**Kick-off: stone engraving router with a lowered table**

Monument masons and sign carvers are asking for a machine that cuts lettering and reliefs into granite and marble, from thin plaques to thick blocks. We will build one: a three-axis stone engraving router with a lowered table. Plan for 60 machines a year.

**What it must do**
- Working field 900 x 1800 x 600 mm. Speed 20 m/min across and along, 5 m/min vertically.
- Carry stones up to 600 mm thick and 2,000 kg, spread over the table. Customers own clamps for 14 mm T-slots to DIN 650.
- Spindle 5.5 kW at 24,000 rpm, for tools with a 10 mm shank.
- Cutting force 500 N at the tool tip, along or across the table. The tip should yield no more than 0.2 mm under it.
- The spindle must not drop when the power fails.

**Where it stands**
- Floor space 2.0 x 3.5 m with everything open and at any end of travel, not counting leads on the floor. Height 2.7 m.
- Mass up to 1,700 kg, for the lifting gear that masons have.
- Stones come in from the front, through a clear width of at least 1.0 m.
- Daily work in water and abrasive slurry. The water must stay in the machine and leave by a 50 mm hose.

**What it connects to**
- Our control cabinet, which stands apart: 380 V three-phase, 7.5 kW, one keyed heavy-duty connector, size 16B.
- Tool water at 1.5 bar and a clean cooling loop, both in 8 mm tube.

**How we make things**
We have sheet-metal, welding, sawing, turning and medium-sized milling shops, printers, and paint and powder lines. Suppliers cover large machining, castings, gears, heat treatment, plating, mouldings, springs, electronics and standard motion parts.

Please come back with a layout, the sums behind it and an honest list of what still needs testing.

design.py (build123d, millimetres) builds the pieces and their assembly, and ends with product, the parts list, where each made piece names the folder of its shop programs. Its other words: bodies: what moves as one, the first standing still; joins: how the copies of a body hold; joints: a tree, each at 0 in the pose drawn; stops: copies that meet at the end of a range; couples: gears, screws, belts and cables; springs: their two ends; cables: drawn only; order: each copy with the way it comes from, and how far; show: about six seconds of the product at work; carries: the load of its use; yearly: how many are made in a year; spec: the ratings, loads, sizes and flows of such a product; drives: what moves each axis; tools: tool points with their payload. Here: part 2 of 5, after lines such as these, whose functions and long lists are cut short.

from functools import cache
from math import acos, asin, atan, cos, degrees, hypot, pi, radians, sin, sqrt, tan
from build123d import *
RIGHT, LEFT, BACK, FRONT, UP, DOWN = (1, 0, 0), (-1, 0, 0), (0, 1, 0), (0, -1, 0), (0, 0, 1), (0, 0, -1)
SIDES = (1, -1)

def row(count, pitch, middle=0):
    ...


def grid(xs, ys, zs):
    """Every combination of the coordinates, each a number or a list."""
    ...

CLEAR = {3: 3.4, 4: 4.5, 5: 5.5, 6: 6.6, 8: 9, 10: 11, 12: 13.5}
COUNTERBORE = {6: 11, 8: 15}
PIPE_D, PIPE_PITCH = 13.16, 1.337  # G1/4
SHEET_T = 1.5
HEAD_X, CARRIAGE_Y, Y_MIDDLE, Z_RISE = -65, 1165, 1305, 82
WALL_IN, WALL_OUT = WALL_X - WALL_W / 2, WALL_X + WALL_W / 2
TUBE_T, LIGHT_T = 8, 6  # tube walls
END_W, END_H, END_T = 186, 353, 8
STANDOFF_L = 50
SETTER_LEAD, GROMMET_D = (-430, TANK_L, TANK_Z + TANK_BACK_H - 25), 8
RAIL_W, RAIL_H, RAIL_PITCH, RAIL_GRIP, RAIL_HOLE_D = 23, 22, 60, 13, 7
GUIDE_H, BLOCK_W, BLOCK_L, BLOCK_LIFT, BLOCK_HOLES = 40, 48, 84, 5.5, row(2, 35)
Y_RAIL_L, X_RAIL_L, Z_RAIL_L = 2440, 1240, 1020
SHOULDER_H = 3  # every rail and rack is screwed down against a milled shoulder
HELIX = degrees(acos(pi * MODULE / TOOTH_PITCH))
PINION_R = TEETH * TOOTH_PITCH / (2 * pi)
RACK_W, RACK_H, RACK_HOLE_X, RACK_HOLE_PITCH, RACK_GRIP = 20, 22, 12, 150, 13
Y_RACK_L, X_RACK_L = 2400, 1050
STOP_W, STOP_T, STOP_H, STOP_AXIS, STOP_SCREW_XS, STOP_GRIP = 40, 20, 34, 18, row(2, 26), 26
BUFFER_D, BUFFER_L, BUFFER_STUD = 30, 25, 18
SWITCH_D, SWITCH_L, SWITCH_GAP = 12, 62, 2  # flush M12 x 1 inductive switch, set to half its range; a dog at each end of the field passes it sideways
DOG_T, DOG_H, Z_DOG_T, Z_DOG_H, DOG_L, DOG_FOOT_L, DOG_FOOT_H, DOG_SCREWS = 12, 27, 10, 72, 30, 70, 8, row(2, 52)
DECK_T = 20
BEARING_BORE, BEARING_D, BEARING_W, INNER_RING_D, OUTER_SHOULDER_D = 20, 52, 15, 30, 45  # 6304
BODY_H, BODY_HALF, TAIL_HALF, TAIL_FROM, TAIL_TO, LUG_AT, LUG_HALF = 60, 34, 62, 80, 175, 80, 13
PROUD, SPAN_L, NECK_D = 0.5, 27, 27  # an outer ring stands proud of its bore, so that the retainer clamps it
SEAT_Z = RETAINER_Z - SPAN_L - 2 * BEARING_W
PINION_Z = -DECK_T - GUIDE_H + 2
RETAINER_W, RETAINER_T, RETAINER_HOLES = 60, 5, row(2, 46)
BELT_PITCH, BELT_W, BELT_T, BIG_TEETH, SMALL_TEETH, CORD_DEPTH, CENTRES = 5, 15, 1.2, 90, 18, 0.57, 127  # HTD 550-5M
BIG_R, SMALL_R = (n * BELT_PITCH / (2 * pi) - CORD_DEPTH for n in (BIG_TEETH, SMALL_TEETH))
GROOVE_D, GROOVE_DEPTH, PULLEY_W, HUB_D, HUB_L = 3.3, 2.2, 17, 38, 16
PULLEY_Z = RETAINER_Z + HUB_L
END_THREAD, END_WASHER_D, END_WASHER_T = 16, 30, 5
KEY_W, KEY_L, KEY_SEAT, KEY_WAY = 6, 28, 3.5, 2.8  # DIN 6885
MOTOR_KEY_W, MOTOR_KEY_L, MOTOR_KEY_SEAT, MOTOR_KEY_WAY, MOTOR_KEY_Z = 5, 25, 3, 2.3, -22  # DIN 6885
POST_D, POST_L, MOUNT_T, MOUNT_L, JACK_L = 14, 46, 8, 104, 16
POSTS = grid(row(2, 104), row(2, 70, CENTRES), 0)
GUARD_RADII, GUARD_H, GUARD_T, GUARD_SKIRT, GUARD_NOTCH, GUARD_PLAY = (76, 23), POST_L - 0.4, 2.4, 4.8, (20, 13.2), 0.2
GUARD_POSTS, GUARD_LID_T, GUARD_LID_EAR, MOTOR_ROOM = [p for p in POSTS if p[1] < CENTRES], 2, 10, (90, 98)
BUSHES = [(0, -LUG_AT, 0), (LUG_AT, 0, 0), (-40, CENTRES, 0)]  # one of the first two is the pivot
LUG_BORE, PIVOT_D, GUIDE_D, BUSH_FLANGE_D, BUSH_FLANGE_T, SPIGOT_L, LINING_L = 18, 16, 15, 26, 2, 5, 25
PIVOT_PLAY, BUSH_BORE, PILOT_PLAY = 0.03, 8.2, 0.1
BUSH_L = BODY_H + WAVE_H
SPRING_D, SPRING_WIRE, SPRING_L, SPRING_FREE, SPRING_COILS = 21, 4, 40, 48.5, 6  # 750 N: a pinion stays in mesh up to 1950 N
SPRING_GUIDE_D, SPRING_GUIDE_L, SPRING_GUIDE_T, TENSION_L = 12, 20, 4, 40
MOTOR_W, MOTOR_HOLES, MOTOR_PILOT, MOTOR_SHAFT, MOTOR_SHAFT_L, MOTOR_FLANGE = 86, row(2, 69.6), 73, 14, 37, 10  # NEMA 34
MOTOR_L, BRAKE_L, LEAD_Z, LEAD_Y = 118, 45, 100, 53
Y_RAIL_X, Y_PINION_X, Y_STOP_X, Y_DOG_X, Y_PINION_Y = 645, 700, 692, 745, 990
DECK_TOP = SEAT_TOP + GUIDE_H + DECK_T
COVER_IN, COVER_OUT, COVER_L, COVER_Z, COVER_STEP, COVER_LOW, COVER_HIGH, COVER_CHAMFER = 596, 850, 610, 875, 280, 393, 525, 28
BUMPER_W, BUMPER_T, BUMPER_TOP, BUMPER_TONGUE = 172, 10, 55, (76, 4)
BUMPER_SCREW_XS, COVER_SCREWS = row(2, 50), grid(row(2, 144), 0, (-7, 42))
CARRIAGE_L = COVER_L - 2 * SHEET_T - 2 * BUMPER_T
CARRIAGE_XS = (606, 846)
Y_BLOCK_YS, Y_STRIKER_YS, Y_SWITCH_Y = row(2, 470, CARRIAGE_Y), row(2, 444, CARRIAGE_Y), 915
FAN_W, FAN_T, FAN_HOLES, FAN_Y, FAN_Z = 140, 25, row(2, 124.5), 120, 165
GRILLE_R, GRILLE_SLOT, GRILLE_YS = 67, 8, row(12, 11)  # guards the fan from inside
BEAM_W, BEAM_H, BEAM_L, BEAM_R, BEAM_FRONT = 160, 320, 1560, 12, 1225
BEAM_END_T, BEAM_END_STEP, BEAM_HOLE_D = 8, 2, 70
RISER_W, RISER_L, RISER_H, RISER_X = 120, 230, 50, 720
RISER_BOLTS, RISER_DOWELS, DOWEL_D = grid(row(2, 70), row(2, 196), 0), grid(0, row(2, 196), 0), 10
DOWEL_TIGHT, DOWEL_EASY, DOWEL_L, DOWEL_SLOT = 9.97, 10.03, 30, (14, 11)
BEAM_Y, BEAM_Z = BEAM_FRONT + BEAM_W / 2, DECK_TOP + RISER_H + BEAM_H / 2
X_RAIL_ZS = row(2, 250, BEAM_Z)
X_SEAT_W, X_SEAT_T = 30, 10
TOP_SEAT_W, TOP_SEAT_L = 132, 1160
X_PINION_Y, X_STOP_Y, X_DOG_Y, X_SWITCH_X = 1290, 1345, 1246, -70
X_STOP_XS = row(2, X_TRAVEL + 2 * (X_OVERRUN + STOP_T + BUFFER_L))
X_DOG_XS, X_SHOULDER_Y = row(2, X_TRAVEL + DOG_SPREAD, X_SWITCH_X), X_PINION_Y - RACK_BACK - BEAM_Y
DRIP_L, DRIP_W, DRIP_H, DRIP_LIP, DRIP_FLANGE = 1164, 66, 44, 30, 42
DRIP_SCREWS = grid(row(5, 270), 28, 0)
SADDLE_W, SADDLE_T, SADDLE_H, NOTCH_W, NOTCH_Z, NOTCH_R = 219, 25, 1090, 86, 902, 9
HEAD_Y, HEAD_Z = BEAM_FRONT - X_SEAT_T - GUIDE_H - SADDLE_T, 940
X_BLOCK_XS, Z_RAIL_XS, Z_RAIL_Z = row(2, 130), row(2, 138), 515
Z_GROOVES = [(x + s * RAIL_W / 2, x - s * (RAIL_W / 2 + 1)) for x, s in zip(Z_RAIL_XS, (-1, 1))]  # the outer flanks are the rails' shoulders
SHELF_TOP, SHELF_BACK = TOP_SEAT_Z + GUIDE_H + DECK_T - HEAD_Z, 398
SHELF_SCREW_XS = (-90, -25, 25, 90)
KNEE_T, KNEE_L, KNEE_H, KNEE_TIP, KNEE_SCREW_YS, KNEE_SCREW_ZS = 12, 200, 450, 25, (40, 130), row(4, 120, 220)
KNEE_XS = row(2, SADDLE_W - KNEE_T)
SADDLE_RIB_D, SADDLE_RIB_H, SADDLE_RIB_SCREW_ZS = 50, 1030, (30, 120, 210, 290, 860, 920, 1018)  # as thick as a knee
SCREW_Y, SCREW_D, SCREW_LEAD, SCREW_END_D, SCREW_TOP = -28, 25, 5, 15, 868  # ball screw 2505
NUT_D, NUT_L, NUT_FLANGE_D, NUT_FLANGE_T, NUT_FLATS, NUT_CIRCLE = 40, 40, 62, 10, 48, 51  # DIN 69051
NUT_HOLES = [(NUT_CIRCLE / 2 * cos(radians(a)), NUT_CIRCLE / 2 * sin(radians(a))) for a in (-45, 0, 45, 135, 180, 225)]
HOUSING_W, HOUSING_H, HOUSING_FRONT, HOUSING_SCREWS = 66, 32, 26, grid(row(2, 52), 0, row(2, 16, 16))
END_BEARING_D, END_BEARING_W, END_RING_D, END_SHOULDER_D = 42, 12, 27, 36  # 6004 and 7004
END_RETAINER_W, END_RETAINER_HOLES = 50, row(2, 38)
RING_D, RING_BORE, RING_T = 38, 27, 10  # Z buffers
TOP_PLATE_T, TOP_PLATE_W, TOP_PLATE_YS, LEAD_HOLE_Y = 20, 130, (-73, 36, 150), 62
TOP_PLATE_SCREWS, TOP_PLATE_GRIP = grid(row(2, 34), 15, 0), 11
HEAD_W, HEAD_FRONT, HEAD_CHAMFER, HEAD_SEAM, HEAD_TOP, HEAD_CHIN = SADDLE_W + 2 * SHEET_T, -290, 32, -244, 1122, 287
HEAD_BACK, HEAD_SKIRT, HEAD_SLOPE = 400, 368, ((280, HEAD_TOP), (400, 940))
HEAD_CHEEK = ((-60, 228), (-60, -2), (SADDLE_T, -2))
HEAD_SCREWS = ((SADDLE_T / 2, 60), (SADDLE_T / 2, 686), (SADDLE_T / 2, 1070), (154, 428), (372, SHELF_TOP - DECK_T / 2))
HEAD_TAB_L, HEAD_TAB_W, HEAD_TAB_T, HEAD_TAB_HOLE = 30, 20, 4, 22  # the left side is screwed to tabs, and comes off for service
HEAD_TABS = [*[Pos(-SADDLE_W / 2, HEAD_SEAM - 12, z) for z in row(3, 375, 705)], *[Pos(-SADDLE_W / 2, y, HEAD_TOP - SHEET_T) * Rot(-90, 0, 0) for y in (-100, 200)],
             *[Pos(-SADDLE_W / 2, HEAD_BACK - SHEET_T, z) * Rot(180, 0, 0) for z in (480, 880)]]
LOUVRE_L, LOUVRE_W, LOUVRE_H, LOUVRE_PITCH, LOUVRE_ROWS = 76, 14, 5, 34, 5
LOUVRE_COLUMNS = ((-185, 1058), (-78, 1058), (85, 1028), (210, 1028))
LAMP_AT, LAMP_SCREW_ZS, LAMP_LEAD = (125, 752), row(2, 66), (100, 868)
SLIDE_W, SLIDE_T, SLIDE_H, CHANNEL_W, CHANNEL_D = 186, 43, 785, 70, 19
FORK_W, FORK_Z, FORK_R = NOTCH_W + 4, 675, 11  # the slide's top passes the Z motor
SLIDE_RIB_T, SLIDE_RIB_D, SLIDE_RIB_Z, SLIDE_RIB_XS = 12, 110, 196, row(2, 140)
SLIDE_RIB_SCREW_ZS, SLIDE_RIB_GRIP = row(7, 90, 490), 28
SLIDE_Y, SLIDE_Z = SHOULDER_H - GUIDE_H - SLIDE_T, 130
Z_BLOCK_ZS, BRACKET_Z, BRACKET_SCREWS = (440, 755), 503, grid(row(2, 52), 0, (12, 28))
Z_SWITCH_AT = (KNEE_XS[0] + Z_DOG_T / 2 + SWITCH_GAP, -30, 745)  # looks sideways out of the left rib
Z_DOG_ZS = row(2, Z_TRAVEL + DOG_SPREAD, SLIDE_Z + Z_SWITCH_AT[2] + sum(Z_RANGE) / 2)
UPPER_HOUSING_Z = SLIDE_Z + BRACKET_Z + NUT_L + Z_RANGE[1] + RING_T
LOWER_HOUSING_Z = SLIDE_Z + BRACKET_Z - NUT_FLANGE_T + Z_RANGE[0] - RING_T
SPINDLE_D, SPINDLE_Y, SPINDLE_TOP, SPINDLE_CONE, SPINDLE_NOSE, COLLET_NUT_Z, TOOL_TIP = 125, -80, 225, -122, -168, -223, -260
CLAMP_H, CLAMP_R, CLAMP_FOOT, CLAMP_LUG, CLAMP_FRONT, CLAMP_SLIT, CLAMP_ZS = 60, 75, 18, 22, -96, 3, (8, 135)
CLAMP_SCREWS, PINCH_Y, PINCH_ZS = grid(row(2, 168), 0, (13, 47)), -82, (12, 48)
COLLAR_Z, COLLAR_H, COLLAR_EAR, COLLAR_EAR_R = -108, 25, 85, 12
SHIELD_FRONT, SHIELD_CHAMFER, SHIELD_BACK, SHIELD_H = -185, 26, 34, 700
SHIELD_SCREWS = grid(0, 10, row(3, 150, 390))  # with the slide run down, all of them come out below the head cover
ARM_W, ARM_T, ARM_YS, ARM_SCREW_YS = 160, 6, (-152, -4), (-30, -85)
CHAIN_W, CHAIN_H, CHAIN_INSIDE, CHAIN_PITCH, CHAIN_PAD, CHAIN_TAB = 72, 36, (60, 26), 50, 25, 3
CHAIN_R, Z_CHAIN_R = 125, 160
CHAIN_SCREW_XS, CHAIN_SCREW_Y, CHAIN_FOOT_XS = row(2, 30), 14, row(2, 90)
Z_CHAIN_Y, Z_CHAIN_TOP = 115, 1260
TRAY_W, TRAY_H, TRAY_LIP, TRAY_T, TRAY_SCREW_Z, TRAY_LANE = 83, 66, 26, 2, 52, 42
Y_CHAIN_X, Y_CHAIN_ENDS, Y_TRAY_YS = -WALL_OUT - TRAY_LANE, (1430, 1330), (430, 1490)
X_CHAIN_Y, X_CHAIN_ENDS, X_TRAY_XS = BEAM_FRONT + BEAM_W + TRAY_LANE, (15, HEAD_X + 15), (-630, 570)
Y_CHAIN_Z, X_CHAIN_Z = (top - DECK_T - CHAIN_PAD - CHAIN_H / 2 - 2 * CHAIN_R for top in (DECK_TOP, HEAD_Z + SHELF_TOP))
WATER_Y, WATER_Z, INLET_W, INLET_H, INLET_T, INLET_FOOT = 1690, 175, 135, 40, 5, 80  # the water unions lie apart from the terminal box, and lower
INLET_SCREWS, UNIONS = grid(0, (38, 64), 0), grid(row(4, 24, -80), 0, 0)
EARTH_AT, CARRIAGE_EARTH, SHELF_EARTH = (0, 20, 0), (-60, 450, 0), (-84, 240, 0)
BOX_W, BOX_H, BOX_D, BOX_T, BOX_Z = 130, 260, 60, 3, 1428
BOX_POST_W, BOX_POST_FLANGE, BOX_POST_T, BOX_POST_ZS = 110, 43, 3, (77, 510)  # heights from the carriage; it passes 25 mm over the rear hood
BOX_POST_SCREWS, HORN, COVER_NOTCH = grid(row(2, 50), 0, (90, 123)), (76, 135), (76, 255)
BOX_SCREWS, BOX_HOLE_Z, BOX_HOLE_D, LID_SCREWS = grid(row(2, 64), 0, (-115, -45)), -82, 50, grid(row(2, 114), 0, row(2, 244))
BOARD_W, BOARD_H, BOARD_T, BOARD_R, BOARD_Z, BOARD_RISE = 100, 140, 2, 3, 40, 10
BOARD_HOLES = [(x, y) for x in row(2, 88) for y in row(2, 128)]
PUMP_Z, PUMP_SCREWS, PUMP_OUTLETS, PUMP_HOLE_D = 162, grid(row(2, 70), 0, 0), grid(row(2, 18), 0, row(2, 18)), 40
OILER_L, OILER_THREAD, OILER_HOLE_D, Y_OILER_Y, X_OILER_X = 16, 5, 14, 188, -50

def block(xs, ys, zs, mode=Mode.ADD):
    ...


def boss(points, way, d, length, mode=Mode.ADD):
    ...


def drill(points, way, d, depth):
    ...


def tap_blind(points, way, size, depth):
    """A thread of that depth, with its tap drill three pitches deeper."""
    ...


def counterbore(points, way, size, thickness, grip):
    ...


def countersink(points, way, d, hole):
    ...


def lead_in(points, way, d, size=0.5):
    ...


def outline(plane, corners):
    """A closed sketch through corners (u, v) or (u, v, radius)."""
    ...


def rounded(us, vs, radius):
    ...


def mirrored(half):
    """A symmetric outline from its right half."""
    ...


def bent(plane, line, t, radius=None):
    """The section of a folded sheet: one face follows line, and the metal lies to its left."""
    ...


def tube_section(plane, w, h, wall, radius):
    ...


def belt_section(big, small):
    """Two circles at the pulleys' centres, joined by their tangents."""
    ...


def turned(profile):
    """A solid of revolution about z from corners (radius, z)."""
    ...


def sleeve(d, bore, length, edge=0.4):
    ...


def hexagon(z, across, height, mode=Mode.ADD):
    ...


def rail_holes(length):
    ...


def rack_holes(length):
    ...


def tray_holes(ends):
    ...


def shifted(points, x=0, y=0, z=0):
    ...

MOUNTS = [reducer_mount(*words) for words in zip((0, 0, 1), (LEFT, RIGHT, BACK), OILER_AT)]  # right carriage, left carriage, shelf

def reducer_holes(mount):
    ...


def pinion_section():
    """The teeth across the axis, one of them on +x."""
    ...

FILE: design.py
def pinion_shaft_profile():
    neck, journal, top = NECK_D / 2, BEARING_BORE / 2, PULLEY_Z + PULLEY_W - 1
    return [(0, PINION_Z + RACK_W), (neck, PINION_Z + RACK_W), (neck, SEAT_Z), (journal, SEAT_Z), (journal, top - 0.5), (journal - 0.5, top), (0, top)]


def make_pinion_shaft():
    twist = -degrees(tan(radians(HELIX)) / PINION_R)
    lag = twist * (PINION_Z + DECK_T + GUIDE_H - RACK_W / 2)
    with BuildPart() as shaft:
        add(Solid.extrude_linear_with_rotation(Pos(0, 0, PINION_Z) * Rot(0, 0, lag) * pinion_section(), (0, 0, PINION_Z), (0, 0, RACK_W), twist * RACK_W))
        turned(pinion_shaft_profile())
        with BuildSketch(Plane((BEARING_BORE / 2, 0, PULLEY_Z), UP, RIGHT)):
            SlotOverall(KEY_L, KEY_W)
        extrude(amount=-KEY_SEAT, mode=Mode.SUBTRACT)
        tap_blind([(0, 0, PULLEY_Z + PULLEY_W - 1)], DOWN, 6, END_THREAD)
    return shaft.part


def make_end_washer():
    """Draws pulley, spacer and inner rings against the shaft's shoulder."""
    with BuildPart() as washer:
        boss([(0, 0, 0)], UP, END_WASHER_D, END_WASHER_T)
        Hole(CLEAR[6] / 2)
        countersink([(0, 0, END_WASHER_T)], DOWN, 13.5, CLEAR[6])
    return washer.part


def make_inner_spacer():
    with BuildPart() as spacer:
        sleeve(INNER_RING_D - 2, BEARING_BORE + 0.2, SPAN_L)
    return spacer.part


def make_outer_spacer():
    with BuildPart() as spacer:
        sleeve(BEARING_D - 0.2, OUTER_SHOULDER_D, SPAN_L)
    return spacer.part


def retainer(width, bore, holes):
    with BuildPart() as plate:
        with BuildSketch():
            RectangleRounded(width, width, 5)
            Circle(bore / 2, mode=Mode.SUBTRACT)
        extrude(amount=RETAINER_T)
        drill(grid(holes, holes, 0), UP, CLEAR[4], RETAINER_T)
    return plate.part


def make_reducer_retainer():
    return retainer(RETAINER_W, OUTER_SHOULDER_D, RETAINER_HOLES)


def make_bearing_retainer():
    return retainer(END_RETAINER_W, END_SHOULDER_D, END_RETAINER_HOLES)


def make_motor_post():
    with BuildPart() as post:
        sleeve(POST_D, CLEAR[6], POST_L)
    return post.part


def make_motor_plate():
    """Two jack screws in its rear edge bear on the post screws, and draw it back in its slots to tighten the belt."""
    slots = shifted(POSTS, y=-CENTRES)
    with BuildPart() as plate:
        with BuildSketch():
            RectangleRounded(2 * TAIL_HALF + 4, MOUNT_L, 8)
            Circle(MOTOR_PILOT / 2 + 0.2, mode=Mode.SUBTRACT)
            with Locations(slots):
                SlotCenterToCenter(8, CLEAR[6], rotation=90, mode=Mode.SUBTRACT)
        extrude(amount=MOUNT_T)
        drill(grid(MOTOR_HOLES, MOTOR_HOLES, 0), UP, 6, MOUNT_T)
        drill([(x, y, MOUNT_T / 2) for x, y, _ in slots if y > 0], BACK, 4, MOUNT_L / 2)
    return plate.part


def make_belt_guard():
    """A fence round the belt, open above so that the belt can be laid in. Its sleeves are pushed over the two front posts."""
    (big, small), top = GUARD_RADII, GUARD_H
    with BuildPart() as guard:
        extrude(Pos(0, 0, top) * belt_section(big + GUARD_T, small + GUARD_T), top - GUARD_SKIRT, DOWN)
        boss(GUARD_POSTS, UP, POST_D + GUARD_PLAY + 2 * GUARD_T, top)
        extrude(belt_section(big, small), top, UP, mode=Mode.SUBTRACT)
        drill(GUARD_POSTS, UP, POST_D + GUARD_PLAY, top)
        drill(BUSHES[:2], UP, *GUARD_NOTCH)  # room for the heads of the bush screws
    return guard.part


def make_guard_lid():
    """Closes the fence over the large pulley. Its ears lie on the motor plate, under the two front post screws."""
    with BuildPart() as lid:
        with BuildSketch():
            Circle(GUARD_RADII[0] + GUARD_T)
            RectangleRounded(2 * TAIL_HALF + 4, GUARD_POSTS[0][1] + GUARD_LID_EAR, 5, align=(Align.CENTER, Align.MIN))
            with Locations((0, CENTRES)):
                RectangleRounded(*MOTOR_ROOM, 3, mode=Mode.SUBTRACT)
        extrude(amount=GUARD_LID_T)
        drill(GUARD_POSTS, UP, CLEAR[6], GUARD_LID_T)
    return lid.part


def bush(d, length):
    r, rim, bore, top = d / 2, BUSH_FLANGE_D / 2, BUSH_BORE / 2, length + BUSH_FLANGE_T
    with BuildPart() as part:
        turned([(bore, 0), (r - 0.5, 0), (r, 0.5), (r, length), (rim, length), (rim, top - 0.5), (rim - 0.5, top), (bore, top)])
    return part.part


def make_pivot_bush():
    """Its foot sits in a bored seat in the deck, and the reducer swings on it in two PTFE linings."""
    return bush(PIVOT_D - PIVOT_PLAY, SPIGOT_L + BUSH_L)


def make_guide_bush():
    """Two of them hold the reducer down, and stop it before the pinion leaves the rack."""
    return bush(GUIDE_D, BUSH_L)


def make_spring_guide():
    """Its flange lies on the spring, and the tension screw's tip in its hole."""
    r, rim, top = SPRING_GUIDE_D / 2, SPRING_D / 2, SPRING_GUIDE_L + SPRING_GUIDE_T
    with BuildPart() as guide:
        turned([(0, 0), (r - 0.5, 0), (r, 0.5), (r, SPRING_GUIDE_L), (rim, SPRING_GUIDE_L), (rim, top - 0.5), (rim - 0.5, top), (0, top)])
        drill([(0, 0, top)], DOWN, BUSH_BORE, SPRING_GUIDE_T)
    return guide.part


def make_mesh_spring():
    with BuildPart() as spring:
        boss([(0, 0, 0)], UP, SPRING_D, SPRING_L)
        Hole(SPRING_D / 2 - SPRING_WIRE)
    return spring.part


# ---------------------------------------------------------------- Bridge


def carriage(side):
    """Its origin is on the pinion's axis, in the upper face."""
    here = lambda points: [(side * (x - Y_PINION_X), y - Y_PINION_Y, z) for x, y, z in points]
    (inner, front, _), (outer, back, _) = here(zip(CARRIAGE_XS, row(2, CARRIAGE_L, CARRIAGE_Y), (0, 0)))
    notch_x, notch_y, _ = here([(WALL_OUT + 2, X_CHAIN_Y - 32, 0)])[0]
    with BuildPart() as plate:
        corners = [(inner, front), (outer, front), (outer, notch_y), (notch_x, notch_y, 12), (notch_x, back), (inner, back)]  # cables rise through the notch
        extrude(outline(Plane.XY, corners), DECK_T, DOWN)
        reducer_holes(MOUNTS[side < 0])
        counterbore(here([(Y_RAIL_X + dx, y + dy, 0) for y in Y_BLOCK_YS for dx, dy, _ in grid(BLOCK_HOLES, BLOCK_HOLES, 0)]), DOWN, 6, DECK_T, 13)
        drill(here(shifted(RISER_BOLTS, RISER_X, BEAM_Y)), DOWN, 10, DECK_T)
        drill(here(shifted([RISER_DOWELS[side < 0]], RISER_X, BEAM_Y)), DOWN, DOWEL_TIGHT, DECK_T)
        drill(here(shifted(grid(STOP_SCREW_XS, Y_STRIKER_YS, 0), Y_STOP_X)), DOWN, 6, DECK_T)
        drill(here([(Y_DOG_X, Y_SWITCH_Y, 0)]), DOWN, SWITCH_D, DECK_T)
        for y, way in zip(row(2, CARRIAGE_L, CARRIAGE_Y), (BACK, FRONT)):
            tap_blind(here(shifted(grid(BUMPER_SCREW_XS, y, -DECK_T / 2), Y_STOP_X)), way, 8, 18)
        if side < 0:
            drill(here(shifted(grid(CHAIN_SCREW_XS, Y_CHAIN_ENDS[1] + CHAIN_SCREW_Y, 0), -Y_CHAIN_X)), DOWN, 5, DECK_T)
            drill([CARRIAGE_EARTH], DOWN, 6, DECK_T)
    return plate.part


def make_right_carriage():
    return carriage(1)


def make_left_carriage():
    return carriage(-1)


def bumper_plate(horn):
    """Ends a carriage, and the cover is screwed to it. A grease gun reaches the block beside its tongue."""
    tongue, drop = BUMPER_TONGUE
    half = [(tongue / 2, -DECK_T - drop, 3), (tongue / 2 + drop, -DECK_T, 3), (BUMPER_W / 2, -DECK_T, 5), (BUMPER_W / 2, BUMPER_TOP, 5)]
    with BuildPart() as plate:
        extrude(outline(Plane.XZ, mirrored(half + [(HORN[0] / 2, BUMPER_TOP, 10), (HORN[0] / 2, HORN[1], 5)] * horn)), BUMPER_T, FRONT)
        screws = grid(BUMPER_SCREW_XS, -BUMPER_T, -DECK_T / 2)
        drill(screws, BACK, CLEAR[8], BUMPER_T)
        countersink(screws, BACK, 18, CLEAR[8])
        drill(COVER_SCREWS, FRONT, 5, BUMPER_T)
        if horn:
            drill(BOX_POST_SCREWS, FRONT, 6, BUMPER_T)
    return plate.part


def make_bumper_plate():
    return bumper_plate(False)


def make_tall_bumper_plate():
    """The left rear one, whose horn carries the box post."""
    return bumper_plate(True)


def make_riser():
    """The right carriage's dowel enters the hole; the left one's enters the slot, which leaves the bridge free in its length."""
    hole, slot = RISER_DOWELS
    with BuildPart() as riser:
        block(row(2, RISER_W), row(2, RISER_L), (0, RISER_H))
        drill(RISER_BOLTS, UP, CLEAR[10], RISER_H)
        drill([hole], UP, DOWEL_EASY, RISER_H)
        lead_in([hole], UP, DOWEL_EASY, 1)
        with BuildSketch():
            with Locations(slot):
                SlotOverall(DOWEL_SLOT[0], DOWEL_EASY)
        extrude(amount=DOWEL_SLOT[1], mode=Mode.SUBTRACT)
    return riser.part


def make_bridge_beam():
    with BuildPart() as beam:
        extrude(tube_section(Plane.YZ, BEAM_W, BEAM_H, TUBE_T, BEAM_R), BEAM_L / 2, both=True)
        drill(shifted(DRIP_SCREWS, y=-BEAM_W / 2, z=-BEAM_H / 2), UP, 5, TUBE_T)
        drill(grid(tray_holes(X_TRAY_XS), BEAM_W / 2, X_CHAIN_Z - CHAIN_H / 2 - TRAY_T + TRAY_SCREW_Z - BEAM_Z), FRONT, 5, TUBE_T)
    return beam.part


def make_beam_end_plate():
    """Keeps the beam's section square under a twisting load; leads pass through its middle."""
    with BuildPart() as plate:
        with BuildSketch(Plane.YZ):
            RectangleRounded(BEAM_W - 2 * BEAM_END_STEP, BEAM_H - 2 * BEAM_END_STEP, BEAM_R - BEAM_END_STEP)
            Circle(BEAM_HOLE_D / 2, mode=Mode.SUBTRACT)
        extrude(amount=BEAM_END_T)
    return plate.part


def make_x_rail_seat():
    length = row(2, X_RAIL_L + 20)
    with BuildPart() as seat:
        block(length, row(2, X_SEAT_W), (-X_SEAT_T, SHOULDER_H))
        block(length, (-RAIL_W / 2, X_SEAT_W / 2), (0, SHOULDER_H), Mode.SUBTRACT)
        drill(grid(rail_holes(X_RAIL_L), 0, 0), DOWN, 6, X_SEAT_T)
    return seat.part


def make_x_rack_seat():
    with BuildPart() as seat:
        block(row(2, TOP_SEAT_L), row(2, TOP_SEAT_W, -2), (-X_SEAT_T, SHOULDER_H))
        block(row(2, TOP_SEAT_L), (X_SHOULDER_Y, TOP_SEAT_W / 2), (0, SHOULDER_H), Mode.SUBTRACT)
        drill(grid(rack_holes(X_RACK_L), X_PINION_Y - PINION_R - RACK_HOLE_X - BEAM_Y, 0), DOWN, 6, X_SEAT_T)
        drill(shifted(grid(X_STOP_XS, STOP_SCREW_XS, 0), y=X_STOP_Y - BEAM_Y), DOWN, 6, X_SEAT_T)
        drill(grid([x + dx for x in X_DOG_XS for dx in DOG_SCREWS], X_DOG_Y - BEAM_Y, SHOULDER_H), DOWN, 5, X_SEAT_T + SHOULDER_H)
    return seat.part


def make_drip_tray():
    """Hangs under the beam's front edge and keeps oil off the stone."""
    with BuildPart() as tray:
        extrude(bent(Plane.YZ, [(DRIP_FLANGE, 0), (0, 0), (0, SHEET_T - DRIP_H), (SHEET_T - DRIP_W, SHEET_T - DRIP_H), (SHEET_T - DRIP_W, DRIP_LIP - DRIP_H)], SHEET_T), DRIP_L / 2, both=True)
        drill(DRIP_SCREWS, DOWN, CLEAR[5], SHEET_T)
    return tray.part


def chain_tray(ends, anchor):
    """Runs along x, its tall flange on y = 0. anchor: where the chain's fixed end is screwed down."""
    middle = sum(ends) / 2
    with BuildPart() as tray:
        extrude(bent(Plane.YZ, [(0, TRAY_H), (0, 0), (TRAY_W, 0), (TRAY_W, TRAY_LIP)], TRAY_T), (ends[1] - ends[0]) / 2, both=True)
        drill(grid([x - middle for x in tray_holes(ends)], 0, TRAY_SCREW_Z), BACK, CLEAR[5], TRAY_T)
        drill(shifted(grid(anchor - middle, CHAIN_SCREW_XS, 0), y=TRAY_LANE), UP, CLEAR[5], TRAY_T)
    return tray.part


def make_y_chain_tray():
    return chain_tray(Y_TRAY_YS, Y_CHAIN_ENDS[0] + CHAIN_SCREW_Y)


def make_x_chain_tray():
    return chain_tray(X_TRAY_XS, X_CHAIN_ENDS[0] - CHAIN_SCREW_Y)


def cover_line():
    """The outline of a bridge cover from the side, from the back's lower edge over the top."""
    c = COVER_CHAMFER
    return [(COVER_L, 0), (COVER_L, COVER_HIGH), (COVER_STEP + c, COVER_HIGH), (COVER_STEP, COVER_HIGH - c), (COVER_STEP, COVER_LOW), (c, COVER_LOW), (0, COVER_LOW - c), (0, 0)]


def cover_shell(side):
    middle = (COVER_IN + COVER_OUT) / 2
    with BuildPart() as shell:
        extrude(bent(Plane.YZ, cover_line(), SHEET_T), (COVER_OUT - COVER_IN) / 2 - SHEET_T, both=True)
        drill(shifted(COVER_SCREWS, side * (Y_STOP_X - middle), 0, DECK_TOP - COVER_Z), BACK, CLEAR[5], COVER_L)
        if side < 0:  # it lifts off past the box post's spacers and leads
            notch = rounded(row(2, COVER_NOTCH[0], middle - Y_STOP_X), (-COVER_NOTCH[1], COVER_NOTCH[1]), 10)
            extrude(outline(Plane.XZ.offset(-COVER_L), notch), SHEET_T, FRONT, mode=Mode.SUBTRACT)
    return shell.part


def make_right_cover_shell():
    return cover_shell(1)


def make_left_cover_shell():
    return cover_shell(-1)


def make_cover_side():
    line = cover_line()
    with BuildPart() as side:
        extrude(outline(Plane.YZ, [line[0], *[(*c, 2 * SHEET_T) for c in line[1:-1]], line[-1]]), SHEET_T / 2, both=True)
        with BuildSketch(Plane((0, FAN_Y, FAN_Z), BACK, RIGHT)):
            for y in GRILLE_YS:
                with Locations((y, 0)):
                    SlotOverall(round(2 * sqrt(GRILLE_R**2 - y**2)), GRILLE_SLOT, rotation=90)
        extrude(amount=SHEET_T, both=True, mode=Mode.SUBTRACT)
        drill(shifted(grid(-SHEET_T, FAN_HOLES, FAN_HOLES), y=FAN_Y, z=FAN_Z), RIGHT, CLEAR[4], 2 * SHEET_T)
    return side.part


def make_cover_cheek():
    """Closes the low part of a cover toward the tank."""
    line = cover_line()
    with BuildPart() as cheek:
        extrude(outline(Plane.YZ, [(COVER_STEP, 0), line[4], *[(*c, 2 * SHEET_T) for c in line[5:7]], line[7]]), SHEET_T / 2, both=True)
    return cheek.part


# ---------------------------------------------------------------- Head


def make_saddle():
    half = [(SADDLE_W / 2, 0), (SADDLE_W / 2, SADDLE_H), (NOTCH_W / 2 + NOTCH_R, SADDLE_H), (NOTCH_W / 2 + NOTCH_R, NOTCH_Z, NOTCH_R)]
    with BuildPart() as saddle:
        extrude(outline(Plane.XZ, mirrored(half)), SADDLE_T, BACK)
        for groove in Z_GROOVES:
            block(groove, (0, SHOULDER_H), (0, SADDLE_H), Mode.SUBTRACT)
        counterbore([(x + dx, 0, z - HEAD_Z + dz) for x in X_BLOCK_XS for z in X_RAIL_ZS for dx, _, dz in grid(BLOCK_HOLES, 0, BLOCK_HOLES)], BACK, 6, SADDLE_T, 13)
        drill(shifted(grid(Z_RAIL_XS, 0, rail_holes(Z_RAIL_L)), z=Z_RAIL_Z), BACK, 6, SADDLE_T)
        counterbore(grid(SHELF_SCREW_XS, 0, SHELF_TOP - DECK_T / 2), BACK, 8, SADDLE_T, 16)
        drill(shifted(grid(KNEE_XS, 0, KNEE_SCREW_ZS), z=SHELF_TOP), BACK, CLEAR[6], SADDLE_T)
        drill(grid(KNEE_XS, 0, SADDLE_RIB_SCREW_ZS), BACK, 6, SADDLE_T)
        drill(shifted(HOUSING_SCREWS, z=UPPER_HOUSING_Z) + shifted(HOUSING_SCREWS, z=LOWER_HOUSING_Z - HOUSING_H), BACK, CLEAR[6], SADDLE_T)
        tap_blind(shifted(TOP_PLATE_SCREWS, z=NOTCH_Z), DOWN, 8, 21)
        for side in SIDES:
            tap_blind([(side * SADDLE_W / 2, y, z) for y, z in HEAD_SCREWS[:3]], (-side, 0, 0), 5, 12)
    return saddle.part


def make_saddle_rib():
    """Stiffens an edge of the saddle from its foot nearly to its top; the left one carries the Z dogs. y = 0 on the saddle."""
    with BuildPart() as rib:
        block(row(2, KNEE_T), (-SADDLE_RIB_D, 0), (0, SADDLE_RIB_H))
        drill(grid(0, 0, SADDLE_RIB_SCREW_ZS) + shifted(grid(0, 0, KNEE_SCREW_ZS), z=SHELF_TOP), FRONT, CLEAR[6], SADDLE_RIB_D)
        tap_blind(grid(0, -SADDLE_RIB_D, [z + dz for z in Z_DOG_ZS for dz in DOG_SCREWS]), BACK, 5, 10)
    return rib.part


def make_shelf():
    """Reaches over the beam and carries the X drive. Its origin is on the pinion's axis, in the upper face."""
    offset = HEAD_Y - X_PINION_Y
    front = SADDLE_T + offset
    with BuildPart() as shelf:
        block(row(2, SADDLE_W), (front, SHELF_BACK + offset), (-DECK_T, 0))
        reducer_holes(MOUNTS[2])
        extrude(outline(Plane.XY, rounded((-101, -67), row(2, 72, X_CHAIN_Y - X_PINION_Y), 9)), DECK_T, DOWN, mode=Mode.SUBTRACT)  # cable way
        drill(shifted(grid(0, STOP_SCREW_XS, 0), y=X_STOP_Y - X_PINION_Y), DOWN, 6, DECK_T)
        drill([(X_SWITCH_X, X_DOG_Y - X_PINION_Y, 0)], DOWN, SWITCH_D, DECK_T)
        drill(shifted(grid(KNEE_XS, KNEE_SCREW_YS, 0), y=front), DOWN, CLEAR[6], DECK_T)
        drill([SHELF_EARTH], DOWN, 6, DECK_T)
        drill(shifted(grid(X_CHAIN_ENDS[1] - HEAD_X - CHAIN_SCREW_Y, CHAIN_SCREW_XS, 0), y=X_CHAIN_Y - X_PINION_Y), DOWN, 5, DECK_T)
        tap_blind(grid(SHELF_SCREW_XS, front, -DECK_T / 2), BACK, 8, 22)
        for side in SIDES:
            tap_blind([(side * SADDLE_W / 2, HEAD_SCREWS[4][0] + offset, -DECK_T / 2)], (-side, 0, 0), 5, 12)
    return shelf.part


def make_knee():
    """Braces the shelf, and stiffens the saddle up to the upper Z blocks."""
    with BuildPart() as knee:
        extrude(outline(Plane.YZ, [(0, 0), (KNEE_L, 0), (KNEE_L, KNEE_TIP), (KNEE_TIP, KNEE_H), (0, KNEE_H)]), KNEE_T / 2, both=True)
        tap_blind(grid(0, 0, KNEE_SCREW_ZS), BACK, 6, 18)
        tap_blind(grid(0, KNEE_SCREW_YS, 0), UP, 6, 18)
        drill([(-KNEE_T / 2, HEAD_SCREWS[3][0] - SADDLE_T, HEAD_SCREWS[3][1] - SHELF_TOP)], RIGHT, 5, KNEE_T)
    return knee.part


def make_bearing_housing():
    """For both ends of the ball screw. Its origin is on the screw's axis, in the closed face."""
    top = [(0, 0, HOUSING_H)]
    with BuildPart() as housing:
        block(row(2, HOUSING_W), (-HOUSING_FRONT, -SCREW_Y), (0, HOUSING_H))
        drill(top, DOWN, END_BEARING_D, 2 * END_BEARING_W - PROUD)
        drill(top, DOWN, END_SHOULDER_D, 2 * END_BEARING_W + 2)
        drill(top, DOWN, RING_BORE, HOUSING_H)
        lead_in(top, DOWN, END_BEARING_D)
        tap_blind(grid(END_RETAINER_HOLES, END_RETAINER_HOLES, HOUSING_H), DOWN, 4, 11)
        tap_blind(shifted(HOUSING_SCREWS, y=-SCREW_Y), FRONT, 6, 12)
    return housing.part


def make_z_buffer():
    with BuildPart() as ring:
        boss([(0, 0, 0)], UP, RING_D, RING_T)
        Hole(RING_BORE / 2)
    return ring.part


def make_nut_bracket():
    front = SLIDE_Y + SLIDE_T - CHANNEL_D - SCREW_Y
    with BuildPart() as bracket:
        block(row(2, HOUSING_W), (front, NUT_FLATS / 2 + 1), (0, NUT_L))
        drill([(0, 0, 0)], UP, NUT_D + PILOT_PLAY, NUT_L)
        lead_in([(0, 0, 0)], UP, NUT_D + PILOT_PLAY)
        tap_blind([(x, y, 0) for x, y in NUT_HOLES], UP, 6, 13)
        tap_blind(shifted(BRACKET_SCREWS, y=front), BACK, 6, 14)
    return bracket.part


def chain_foot_holes(y, thickness):
    extrude(outline(Plane.XY, rounded(row(2, CHAIN_INSIDE[0]), row(2, CHAIN_INSIDE[1], y), 6)), thickness, UP, mode=Mode.SUBTRACT)
    drill(grid(CHAIN_FOOT_XS, y, 0), UP, 5, thickness)


def make_top_plate():
    """Carries the Z motor and the fixed end of the Z chain."""
    front, step, back = TOP_PLATE_YS
    with BuildPart() as plate:
        extrude(outline(Plane.XY, mirrored([(NOTCH_W / 2, front), (NOTCH_W / 2, step, NOTCH_R), (TOP_PLATE_W / 2, step), (TOP_PLATE_W / 2, back)])), TOP_PLATE_T, UP)
        drill([(0, SCREW_Y, 0)], UP, MOTOR_PILOT + PILOT_PLAY, TOP_PLATE_T)
        lead_in([(0, SCREW_Y, TOP_PLATE_T)], DOWN, MOTOR_PILOT + PILOT_PLAY)
        drill(shifted(grid(MOTOR_HOLES, MOTOR_HOLES, 0), y=SCREW_Y), UP, 6, TOP_PLATE_T)
        counterbore(shifted(TOP_PLATE_SCREWS, z=TOP_PLATE_T), DOWN, 8, TOP_PLATE_T, TOP_PLATE_GRIP)
        extrude(outline(Plane.XY, rounded(row(2, 80), row(2, 30, LEAD_HOLE_Y), 9)), TOP_PLATE_T, UP, mode=Mode.SUBTRACT)
        chain_foot_holes(Z_CHAIN_Y, TOP_PLATE_T)
    return plate.part


def make_z_slide():
    half = [(SLIDE_W / 2, 0), (SLIDE_W / 2, SLIDE_H), (FORK_W / 2, SLIDE_H), (FORK_W / 2, FORK_Z, FORK_R)]
    with BuildPart() as slide:
        extrude(outline(Plane.XZ, mirrored(half)), SLIDE_T, BACK)
        block(row(2, CHANNEL_W), (SLIDE_T - CHANNEL_D, SLIDE_T), (0, SLIDE_H), Mode.SUBTRACT)  # room for the ball screw
        drill([(x + dx, 0, z + dz) for x in Z_RAIL_XS for z in Z_BLOCK_ZS for dx, _, dz in grid(BLOCK_HOLES, 0, BLOCK_HOLES)], BACK, CLEAR[6], SLIDE_T)
        counterbore(shifted(BRACKET_SCREWS, z=BRACKET_Z), BACK, 6, SLIDE_T - CHANNEL_D, 14)
        counterbore(grid(SLIDE_RIB_XS, SLIDE_T, SLIDE_RIB_SCREW_ZS), FRONT, 6, SLIDE_T, SLIDE_RIB_GRIP)
        drill([(0, 0, BRACKET_Z - NUT_FLANGE_T / 2)], BACK, OILER_HOLE_D, SLIDE_T)
        tap_blind([p for z in CLAMP_ZS for p in shifted(CLAMP_SCREWS, z=z)], BACK, 8, 20)
        for side in SIDES:
            tap_blind(shifted(SHIELD_SCREWS, side * SLIDE_W / 2), (-side, 0, 0), 5, 10)
    return slide.part


def make_slide_rib():
    """Stiffens the slide from the upper clamp to the upper blocks, and carries the chain arm. Heights are those of the slide."""
    with BuildPart() as rib:
        block(row(2, SLIDE_RIB_T), (-SLIDE_RIB_D, 0), (SLIDE_RIB_Z, SLIDE_H))
        tap_blind(grid(0, 0, SLIDE_RIB_SCREW_ZS), FRONT, 6, 14)
        tap_blind(grid(0, ARM_SCREW_YS, SLIDE_H), DOWN, 6, 16)
        drill([(-SLIDE_RIB_T / 2, *Z_SWITCH_AT[1:])], RIGHT, SWITCH_D, SLIDE_RIB_T)
    return rib.part


def clamp_ring():
    back, foot = -SPINDLE_Y, -SPINDLE_Y - CLAMP_FOOT
    with BuildPart() as ring:
        with BuildSketch() as section:
            Circle(CLAMP_R)
            Polygon(*mirrored([(CLAMP_LUG, CLAMP_FRONT), (CLAMP_LUG, 0), (CLAMP_R - 15, 0), (CLAMP_R - 15, foot), (SLIDE_W / 2 - 1, foot), (SLIDE_W / 2 - 1, back)]), align=None)
            fillet([v for v in section.vertices() if abs(hypot(v.X, v.Y) - CLAMP_R) < 0.01 and abs(v.Y) > 1 or abs(v.Y - foot) < 0.01 and abs(v.X) < CLAMP_R], 9)
            Circle(SPINDLE_D / 2, mode=Mode.SUBTRACT)
        extrude(amount=CLAMP_H)
        lead_in([(0, 0, CLAMP_H)], DOWN, SPINDLE_D, 1)
    return ring.part


def make_spindle_clamp():
    """Two screws draw the slit shut; a third between them spreads it to let the spindle in."""
    with BuildPart() as clamp:
        add(clamp_ring())
        block(row(2, CLAMP_SLIT), (CLAMP_FRONT, 0), (0, CLAMP_H), Mode.SUBTRACT)
        drill(shifted(CLAMP_SCREWS, y=-SPINDLE_Y - CLAMP_FOOT), BACK, CLEAR[8], CLAMP_FOOT)
        drill(grid(CLAMP_LUG, PINCH_Y, PINCH_ZS), LEFT, CLEAR[8], CLAMP_LUG)
        drill(grid(0, PINCH_Y, PINCH_ZS), LEFT, 8, CLAMP_LUG)
        drill([(CLAMP_LUG, PINCH_Y, CLAMP_H / 2)], LEFT, 6, CLAMP_LUG)
    return clamp.part

def make_nozzle_collar():
    with BuildPart() as collar:
        with BuildSketch() as section:
            Circle(CLAMP_R)
            SlotCenterToCenter(2 * COLLAR_EAR, 2 * COLLAR_EAR_R)
            fillet([v for v in section.vertices() if abs(hypot(v.X, v.Y) - CLAMP_R) < 0.01 and abs(v.Y) > 1], 9)
            Circle((SPINDLE_D + PILOT_PLAY) / 2, mode=Mode.SUBTRACT)
        extrude(amount=COLLAR_H)
        lead_in([(0, 0, COLLAR_H)], DOWN, SPINDLE_D + PILOT_PLAY, 1)
        drill(grid(row(2, 2 * COLLAR_EAR), 0, 0), UP, PIPE_D, COLLAR_H)
        drill([(0, -CLAMP_R, COLLAR_H / 2)], BACK, 6, 2 * CLAMP_R)
    return collar.part


def make_spindle_shield():
    half, c = SLIDE_W / 2 + SHEET_T, SHIELD_CHAMFER
    with BuildPart() as shield:
        extrude(bent(Plane.XY, mirrored([(-half, SHIELD_BACK), (-half, SHIELD_FRONT + c), (c - half, SHIELD_FRONT)]), SHEET_T), SHIELD_H, UP)
        drill(shifted(SHIELD_SCREWS, -half), RIGHT, CLEAR[5], 2 * half)
    return shield.part


def make_chain_arm():
    """Carries the moving end of the Z chain."""
    with BuildPart() as arm:
        extrude(outline(Plane.XY, rounded(row(2, ARM_W), ARM_YS, 8)), ARM_T, UP)
        drill(grid(SLIDE_RIB_XS, ARM_SCREW_YS, 0), UP, CLEAR[6], ARM_T)
        chain_foot_holes(Z_CHAIN_Y - 2 * Z_CHAIN_R - SLIDE_Y, ARM_T)
    return arm.part


def make_head_front():
    half, c = HEAD_W / 2, HEAD_CHAMFER
    seam = HEAD_SEAM - HEAD_FRONT
    with BuildPart() as front:
        extrude(bent(Plane.XY, mirrored([(-half, seam), (-half, c), (c - half, 0)]), SHEET_T), HEAD_TOP - HEAD_CHIN, UP)
    return front.part


def make_head_roof():
    """Top, slope and back of the head cover; the Z chain rises through its slot."""
    half, front, c = SADDLE_W / 2, HEAD_FRONT + SHEET_T, HEAD_CHAMFER - SHEET_T * (1 - tan(radians(22.5)))
    top = Plane.XY.offset(HEAD_TOP)
    with BuildPart() as roof:
        extrude(bent(Plane.YZ, [(HEAD_BACK, HEAD_SKIRT), *HEAD_SLOPE[::-1], (front, HEAD_TOP)], SHEET_T), half, both=True)
        for s in SIDES:
            extrude(outline(top, [(s * half, front), (s * half, front + c + 0.3), (s * (half - c - 0.3), front)]), SHEET_T, DOWN, mode=Mode.SUBTRACT)
        slot = (Z_CHAIN_Y - 2 * Z_CHAIN_R - CHAIN_H / 2 - 8, Z_CHAIN_Y + CHAIN_H / 2 + 8)
        extrude(outline(top, rounded(row(2, CHAIN_W + 16), slot, 8)), SHEET_T, DOWN, mode=Mode.SUBTRACT)
    return roof.part


def head_side_outline():
    return [(HEAD_SEAM, HEAD_TOP), (HEAD_SEAM, HEAD_CHIN), *HEAD_CHEEK, (SADDLE_T, HEAD_SKIRT), (HEAD_BACK, HEAD_SKIRT), *HEAD_SLOPE[::-1]]


def louvre_places():
    return [(y, top - k * LOUVRE_PITCH) for y, top in LOUVRE_COLUMNS for k in range(LOUVRE_ROWS)]


def louvre(lift, mode):
    """A hood that opens downward, standing lift above the inner face."""
    with Locations(*[Plane((lift, y, z - LOUVRE_W / 2), BACK, DOWN) for y, z in louvre_places()]):
        Wedge(LOUVRE_L, LOUVRE_H, LOUVRE_W, LOUVRE_H, LOUVRE_W, LOUVRE_L - LOUVRE_H, LOUVRE_W, align=(Align.CENTER, Align.MIN, Align.MAX), mode=mode)


def head_side(lamp):
    with BuildPart() as side:
        extrude(outline(Plane.YZ, head_side_outline()), SHEET_T, RIGHT)
        louvre(SHEET_T, Mode.ADD)
        louvre(0, Mode.SUBTRACT)
        drill([(0, y, z) for y, z in HEAD_SCREWS], RIGHT, CLEAR[5], SHEET_T)
        if lamp:
            drill(shifted(grid(0, 0, LAMP_SCREW_ZS), 0, *LAMP_AT), RIGHT, CLEAR[5], SHEET_T)
            drill([(0, *LAMP_LEAD)], RIGHT, GROMMET_D, SHEET_T)
        else:
            drill([(0, *tuple((tab * Pos(0, HEAD_TAB_HOLE, 0)).position)[1:]) for tab in HEAD_TABS], RIGHT, CLEAR[4], SHEET_T)
    return side.part


def make_right_head_side():
    return head_side(True)


def make_left_head_side():
    with BuildPart() as side:
        add(mirror(head_side(False), Plane.YZ, mode=Mode.PRIVATE))
    return side.part


def make_head_tab():
    with BuildPart() as tab:
        extrude(outline(Plane.YZ, rounded((0, HEAD_TAB_L), row(2, HEAD_TAB_W), 2)), HEAD_TAB_T, RIGHT)
        drill([(0, HEAD_TAB_HOLE, 0)], RIGHT, 4, HEAD_TAB_T)
    return tab.part


# ---------------------------------------------------------------- Electrics


def make_inlet_bracket():
    """Holds the machine's four water unions on the left low beam."""
    with BuildPart() as bracket:
        extrude(bent(Plane.XY, [(-INLET_W, 0), (0, 0), (0, INLET_FOOT)], INLET_T), INLET_H / 2, both=True)
        drill(INLET_SCREWS, LEFT, CLEAR[6], INLET_T)
        drill(UNIONS, BACK, 14.5, INLET_T)
    return bracket.part


def make_box_post():
    """Stands behind the left cover, and carries the junction box and the oil pump; their leads run down inside it."""
    half, (low, high) = BOX_POST_W / 2, BOX_POST_ZS
    with BuildPart() as post:
        extrude(bent(Plane.XY.offset(low), mirrored([(half, -BOX_POST_FLANGE), (half, 0)]), BOX_POST_T), high - low, UP)
        drill(BOX_POST_SCREWS, FRONT, CLEAR[6], BOX_POST_T)
        drill(shifted(BOX_SCREWS, z=BOX_Z - DECK_TOP), FRONT, CLEAR[4], BOX_POST_T)
        drill([(0, 0, BOX_Z + BOX_HOLE_Z - DECK_TOP)], FRONT, BOX_HOLE_D, BOX_POST_T)
        drill(shifted(PUMP_SCREWS, z=PUMP_Z), FRONT, CLEAR[5], BOX_POST_T)
        drill([(0, 0, PUMP_Z)], FRONT, PUMP_HOLE_D, BOX_POST_T)
    return post.part


def make_distribution_board():
    with BuildPart() as board:
        with BuildSketch():
            RectangleRounded(BOARD_W, BOARD_H, BOARD_R)
            with Locations(BOARD_HOLES):
                Circle(1.6, mode=Mode.SUBTRACT)
        extrude(amount=BOARD_T)
    return board.part


# ---------------------------------------------------------------- Bought parts

ORIGIN = [(0, 0, 0)]


@cache
def make_screw(standard, size, length):
    """Its origin is in the face that bears on the work; the shank points to -z."""
    r = size / 2
    with BuildPart() as screw:
        if standard == "ISO4762":
            head, top = {3: 2.75, 4: 3.5, 5: 4.25, 6: 5, 8: 6.5, 10: 8}[size], size
            crown = [(r, 0), (head, 0), (head, 0.9 * top), (head - 0.1 * top, top), (0, top)]
        elif standard == "ISO7380":
            head, top = {3: 2.85, 4: 3.8, 5: 4.75, 6: 5.25}[size], 0.55 * size
            crown = [(r, 0), (head, 0), (head, 0.15 * top), (0.9 * head, 0.4 * top), (0.4 * head, top), (0, top)]
        elif standard == "ISO10642":
            head, top = 1.12 * size, 0
            crown = [(r, r - head), (head, 0), (0, 0)]
        else:
            top, crown = 0, [(r, 0), (0, 0)]
        turned([(0, -length), (r - 0.6, -length), (r, 0.6 - length), *crown])
        if standard == "ISO4017":
            hexagon(0, *{8: (13, 5.3)}[size])
        else:
            hexagon(top - 0.4 * size, 0.55 * size, 0.4 * size, Mode.SUBTRACT)
    return screw.part


def make_nut(size, across, height):
    with BuildPart() as nut:
        hexagon(0, across, height)
        Hole(size / 2)
    return nut.part


def make_stop_nut(size):
    """ISO 10511, with a nylon insert."""
    across, metal, height = {4: (7, 3.2, 5), 5: (8, 4.7, 6.2)}[size]
    with BuildPart() as nut:
        hexagon(0, across, metal)
        boss(ORIGIN, UP, 0.9 * across, height)
        Hole(size / 2)
    return nut.part


def make_ring(d, bore, height):
    with BuildPart() as ring:
        boss(ORIGIN, UP, d, height)
        if bore:
            Hole(bore / 2)
    return ring.part


def make_dowel():
    with BuildPart() as dowel:
        boss(ORIGIN, UP, DOWEL_D, DOWEL_L)
        chamfer(dowel.edges().filter_by(GeomType.CIRCLE), 1)
    return dowel.part


def make_standoff():
    with BuildPart() as standoff:
        hexagon(0, 8, STANDOFF_L)
        boss(ORIGIN, DOWN, 5, END_T)
        drill([(0, 0, STANDOFF_L)], DOWN, 5, 12)
    return standoff.part


def rail_section(play=0):
    half, waist = RAIL_W / 2 + play, 8.5 + play
    return mirrored([(half, 0), (half, 7), (waist, 10), (waist, 13), (half, 16), (half, 20), (half - 2, RAIL_H + play)])


def make_rail(length):
    """Runs along y, and stands on z = 0."""
    with BuildPart() as rail:
        extrude(outline(Plane.XZ, rail_section()), length / 2, both=True)
        drill(grid(0, rail_holes(length), 0), UP, RAIL_HOLE_D, RAIL_H)
        drill(grid(0, rail_holes(length), RAIL_GRIP), UP, COUNTERBORE[6], RAIL_H)
    return rail.part


def make_guide_block():
    with BuildPart() as guide:
        block(row(2, BLOCK_W), row(2, 58), (BLOCK_LIFT, GUIDE_H))
        block(row(2, BLOCK_W - 2), row(2, BLOCK_L), (BLOCK_LIFT, GUIDE_H - 1))  # ball returns and wipers
        boss([(0, BLOCK_L / 2, GUIDE_H - 8)], BACK, 6, 8)  # grease nipple
        extrude(outline(Plane.XZ, rail_section(0.04)), BLOCK_L, both=True, mode=Mode.SUBTRACT)
        drill(grid(BLOCK_HOLES, BLOCK_HOLES, GUIDE_H), DOWN, 6, 8)
    return guide.part


def make_buffer():
    with BuildPart() as buffer:
        turned([(0, -BUFFER_STUD), (4, -BUFFER_STUD), (4, 0), (BUFFER_D / 2, 0), (BUFFER_D / 2, BUFFER_L - 2), (BUFFER_D / 2 - 2, BUFFER_L), (0, BUFFER_L)])
    return buffer.part


def make_home_switch():
    """Its sensing face lies at z = 0."""
    with BuildPart() as switch:
        boss(ORIGIN, UP, SWITCH_D, SWITCH_L)
        boss([(0, 0, SWITCH_L)], UP, 7, 6)
    return switch.part


def make_motor(brake=0):
    """Its flange lies on z = 0, the shaft points down, and the leads leave toward +y."""
    half, corner = MOTOR_W / 2, 21
    waisted = mirrored([(half - corner, -half), (half - corner, 5 - half), (half - 5, corner - half), (half, corner - half), (half, half - corner), (half - 5, half - corner), (half - corner, half - 5), (half - corner, half)])
    with BuildPart() as motor:
        extrude(outline(Plane.XY, rounded((-half, half), (-half, half), 5)), MOTOR_FLANGE, UP)
        extrude(outline(Plane.XY, waisted), MOTOR_L, UP)
        boss([(0, 0, MOTOR_L)], UP, 76, brake + 22)  # brake and encoder
        boss(ORIGIN, DOWN, MOTOR_PILOT, 2)
        boss(grid((-14, 0, 14) if brake else (-14, 14), half, LEAD_Z), BACK, 11, LEAD_Y - half)  # keyed plugs
        drill(grid(MOTOR_HOLES, MOTOR_HOLES, 0), UP, CLEAR[6], MOTOR_FLANGE)
        drill([(0, 0, -2)], UP, MOTOR_SHAFT + 0.06, 32)
        drill([(0, 0, 30)], UP, 50, 70)
    return motor.part


def make_motor_rotor(keyed):
    with BuildPart() as rotor:
        boss([(0, 0, -MOTOR_SHAFT_L)], UP, MOTOR_SHAFT, MOTOR_SHAFT_L + 31)
        boss([(0, 0, 30.05)], UP, 49.5, 69.9)
        block((MOTOR_SHAFT / 2 - 1, MOTOR_SHAFT), row(2, MOTOR_SHAFT), (-MOTOR_SHAFT_L, -7), Mode.SUBTRACT)  # flat for the set screw
        if keyed:
            with BuildSketch(Plane((0, MOTOR_SHAFT / 2, MOTOR_KEY_Z), UP, BACK)):
                SlotOverall(MOTOR_KEY_L, MOTOR_KEY_W)
            extrude(amount=-MOTOR_KEY_SEAT, mode=Mode.SUBTRACT)
    return rotor.part


PULLEY_SCREW_Z = PULLEY_W + 6


def pulley_section(radius, teeth):
    # The HTD grooves are drawn as plain slots
    with BuildSketch() as sketch:
        Circle(radius)
        with PolarLocations(radius - GROOVE_DEPTH + GROOVE_D, teeth):
            SlotOverall(2 * GROOVE_D, GROOVE_D, mode=Mode.SUBTRACT)
    return sketch.sketch


def make_large_pulley():
    """Its hub points down, and stands on the upper bearing's inner ring."""
    with BuildPart() as pulley:
        extrude(pulley_section(BIG_R, BIG_TEETH), PULLEY_W)
        boss(ORIGIN, DOWN, HUB_D, HUB_L - 1)
        boss(ORIGIN, DOWN, INNER_RING_D - 2, HUB_L)
        Hole(BEARING_BORE / 2)
        lead_in([(0, 0, -HUB_L)], UP, BEARING_BORE)
        block((0, BEARING_BORE / 2 + KEY_WAY), row(2, KEY_W), (-HUB_L, PULLEY_W), Mode.SUBTRACT)
        with PolarLocations(44, 6):
            Hole(15)
    return pulley.part


def make_small_pulley():
    with BuildPart() as pulley:
        extrude(pulley_section(SMALL_R, SMALL_TEETH), PULLEY_W)
        boss(grid(0, 0, (-1.5, PULLEY_W)), UP, 34, 1.5)
        boss([(0, 0, PULLEY_W)], UP, 26, 11)
        Hole(MOTOR_SHAFT / 2)
        block(row(2, MOTOR_KEY_W), (0, MOTOR_SHAFT / 2 + MOTOR_KEY_WAY), (-1.5, PULLEY_W + 11), Mode.SUBTRACT)
        drill([(0, 0, PULLEY_SCREW_Z)], RIGHT, 5, 13)
    return pulley.part


def make_belt():
    # Its teeth, which lie in the pulleys' grooves, are left off
    with BuildPart() as belt:
        for extra, mode in ((BELT_T, Mode.ADD), (0.01, Mode.SUBTRACT)):
            extrude(belt_section(BIG_R + extra, SMALL_R + extra), BELT_W, UP, mode=mode)
    return belt.part


def make_key(width, length):
    with BuildPart() as key:
        with BuildSketch(Plane((0, 0, 0), UP, RIGHT)):
            SlotOverall(length, width)
        extrude(amount=width)
    return key.part


LOCKNUT_Z = UPPER_HOUSING_Z + HOUSING_H + PROUD
SHOULDER_ZS = (LOWER_HOUSING_Z - HOUSING_H + END_BEARING_W + 1, LOCKNUT_Z - 2 * END_BEARING_W)


def make_ball_screw():
    """Bought with its ends machined. z = 0 at its lower shoulder."""
    # Ball track and balls are left off
    low, high = SHOULDER_ZS
    r, journal, end, groove, thread = SCREW_D / 2, BEARING_BORE / 2, SCREW_END_D / 2, -END_BEARING_W, LOCKNUT_Z + 16 - low
    with BuildPart() as screw:
        turned([(0, groove - 4), (journal, groove - 4), (journal, groove - 1.3), (journal - 0.5, groove - 1.3), (journal - 0.5, groove), (journal, groove), (journal, 0),
                (r, 0), (r, high - low), (journal, high - low), (journal, thread), (end, thread), (end, SCREW_TOP - low), (0, SCREW_TOP - low)])
    return screw.part


OIL_PORT = (0, -NUT_FLATS / 2, -NUT_FLANGE_T / 2)
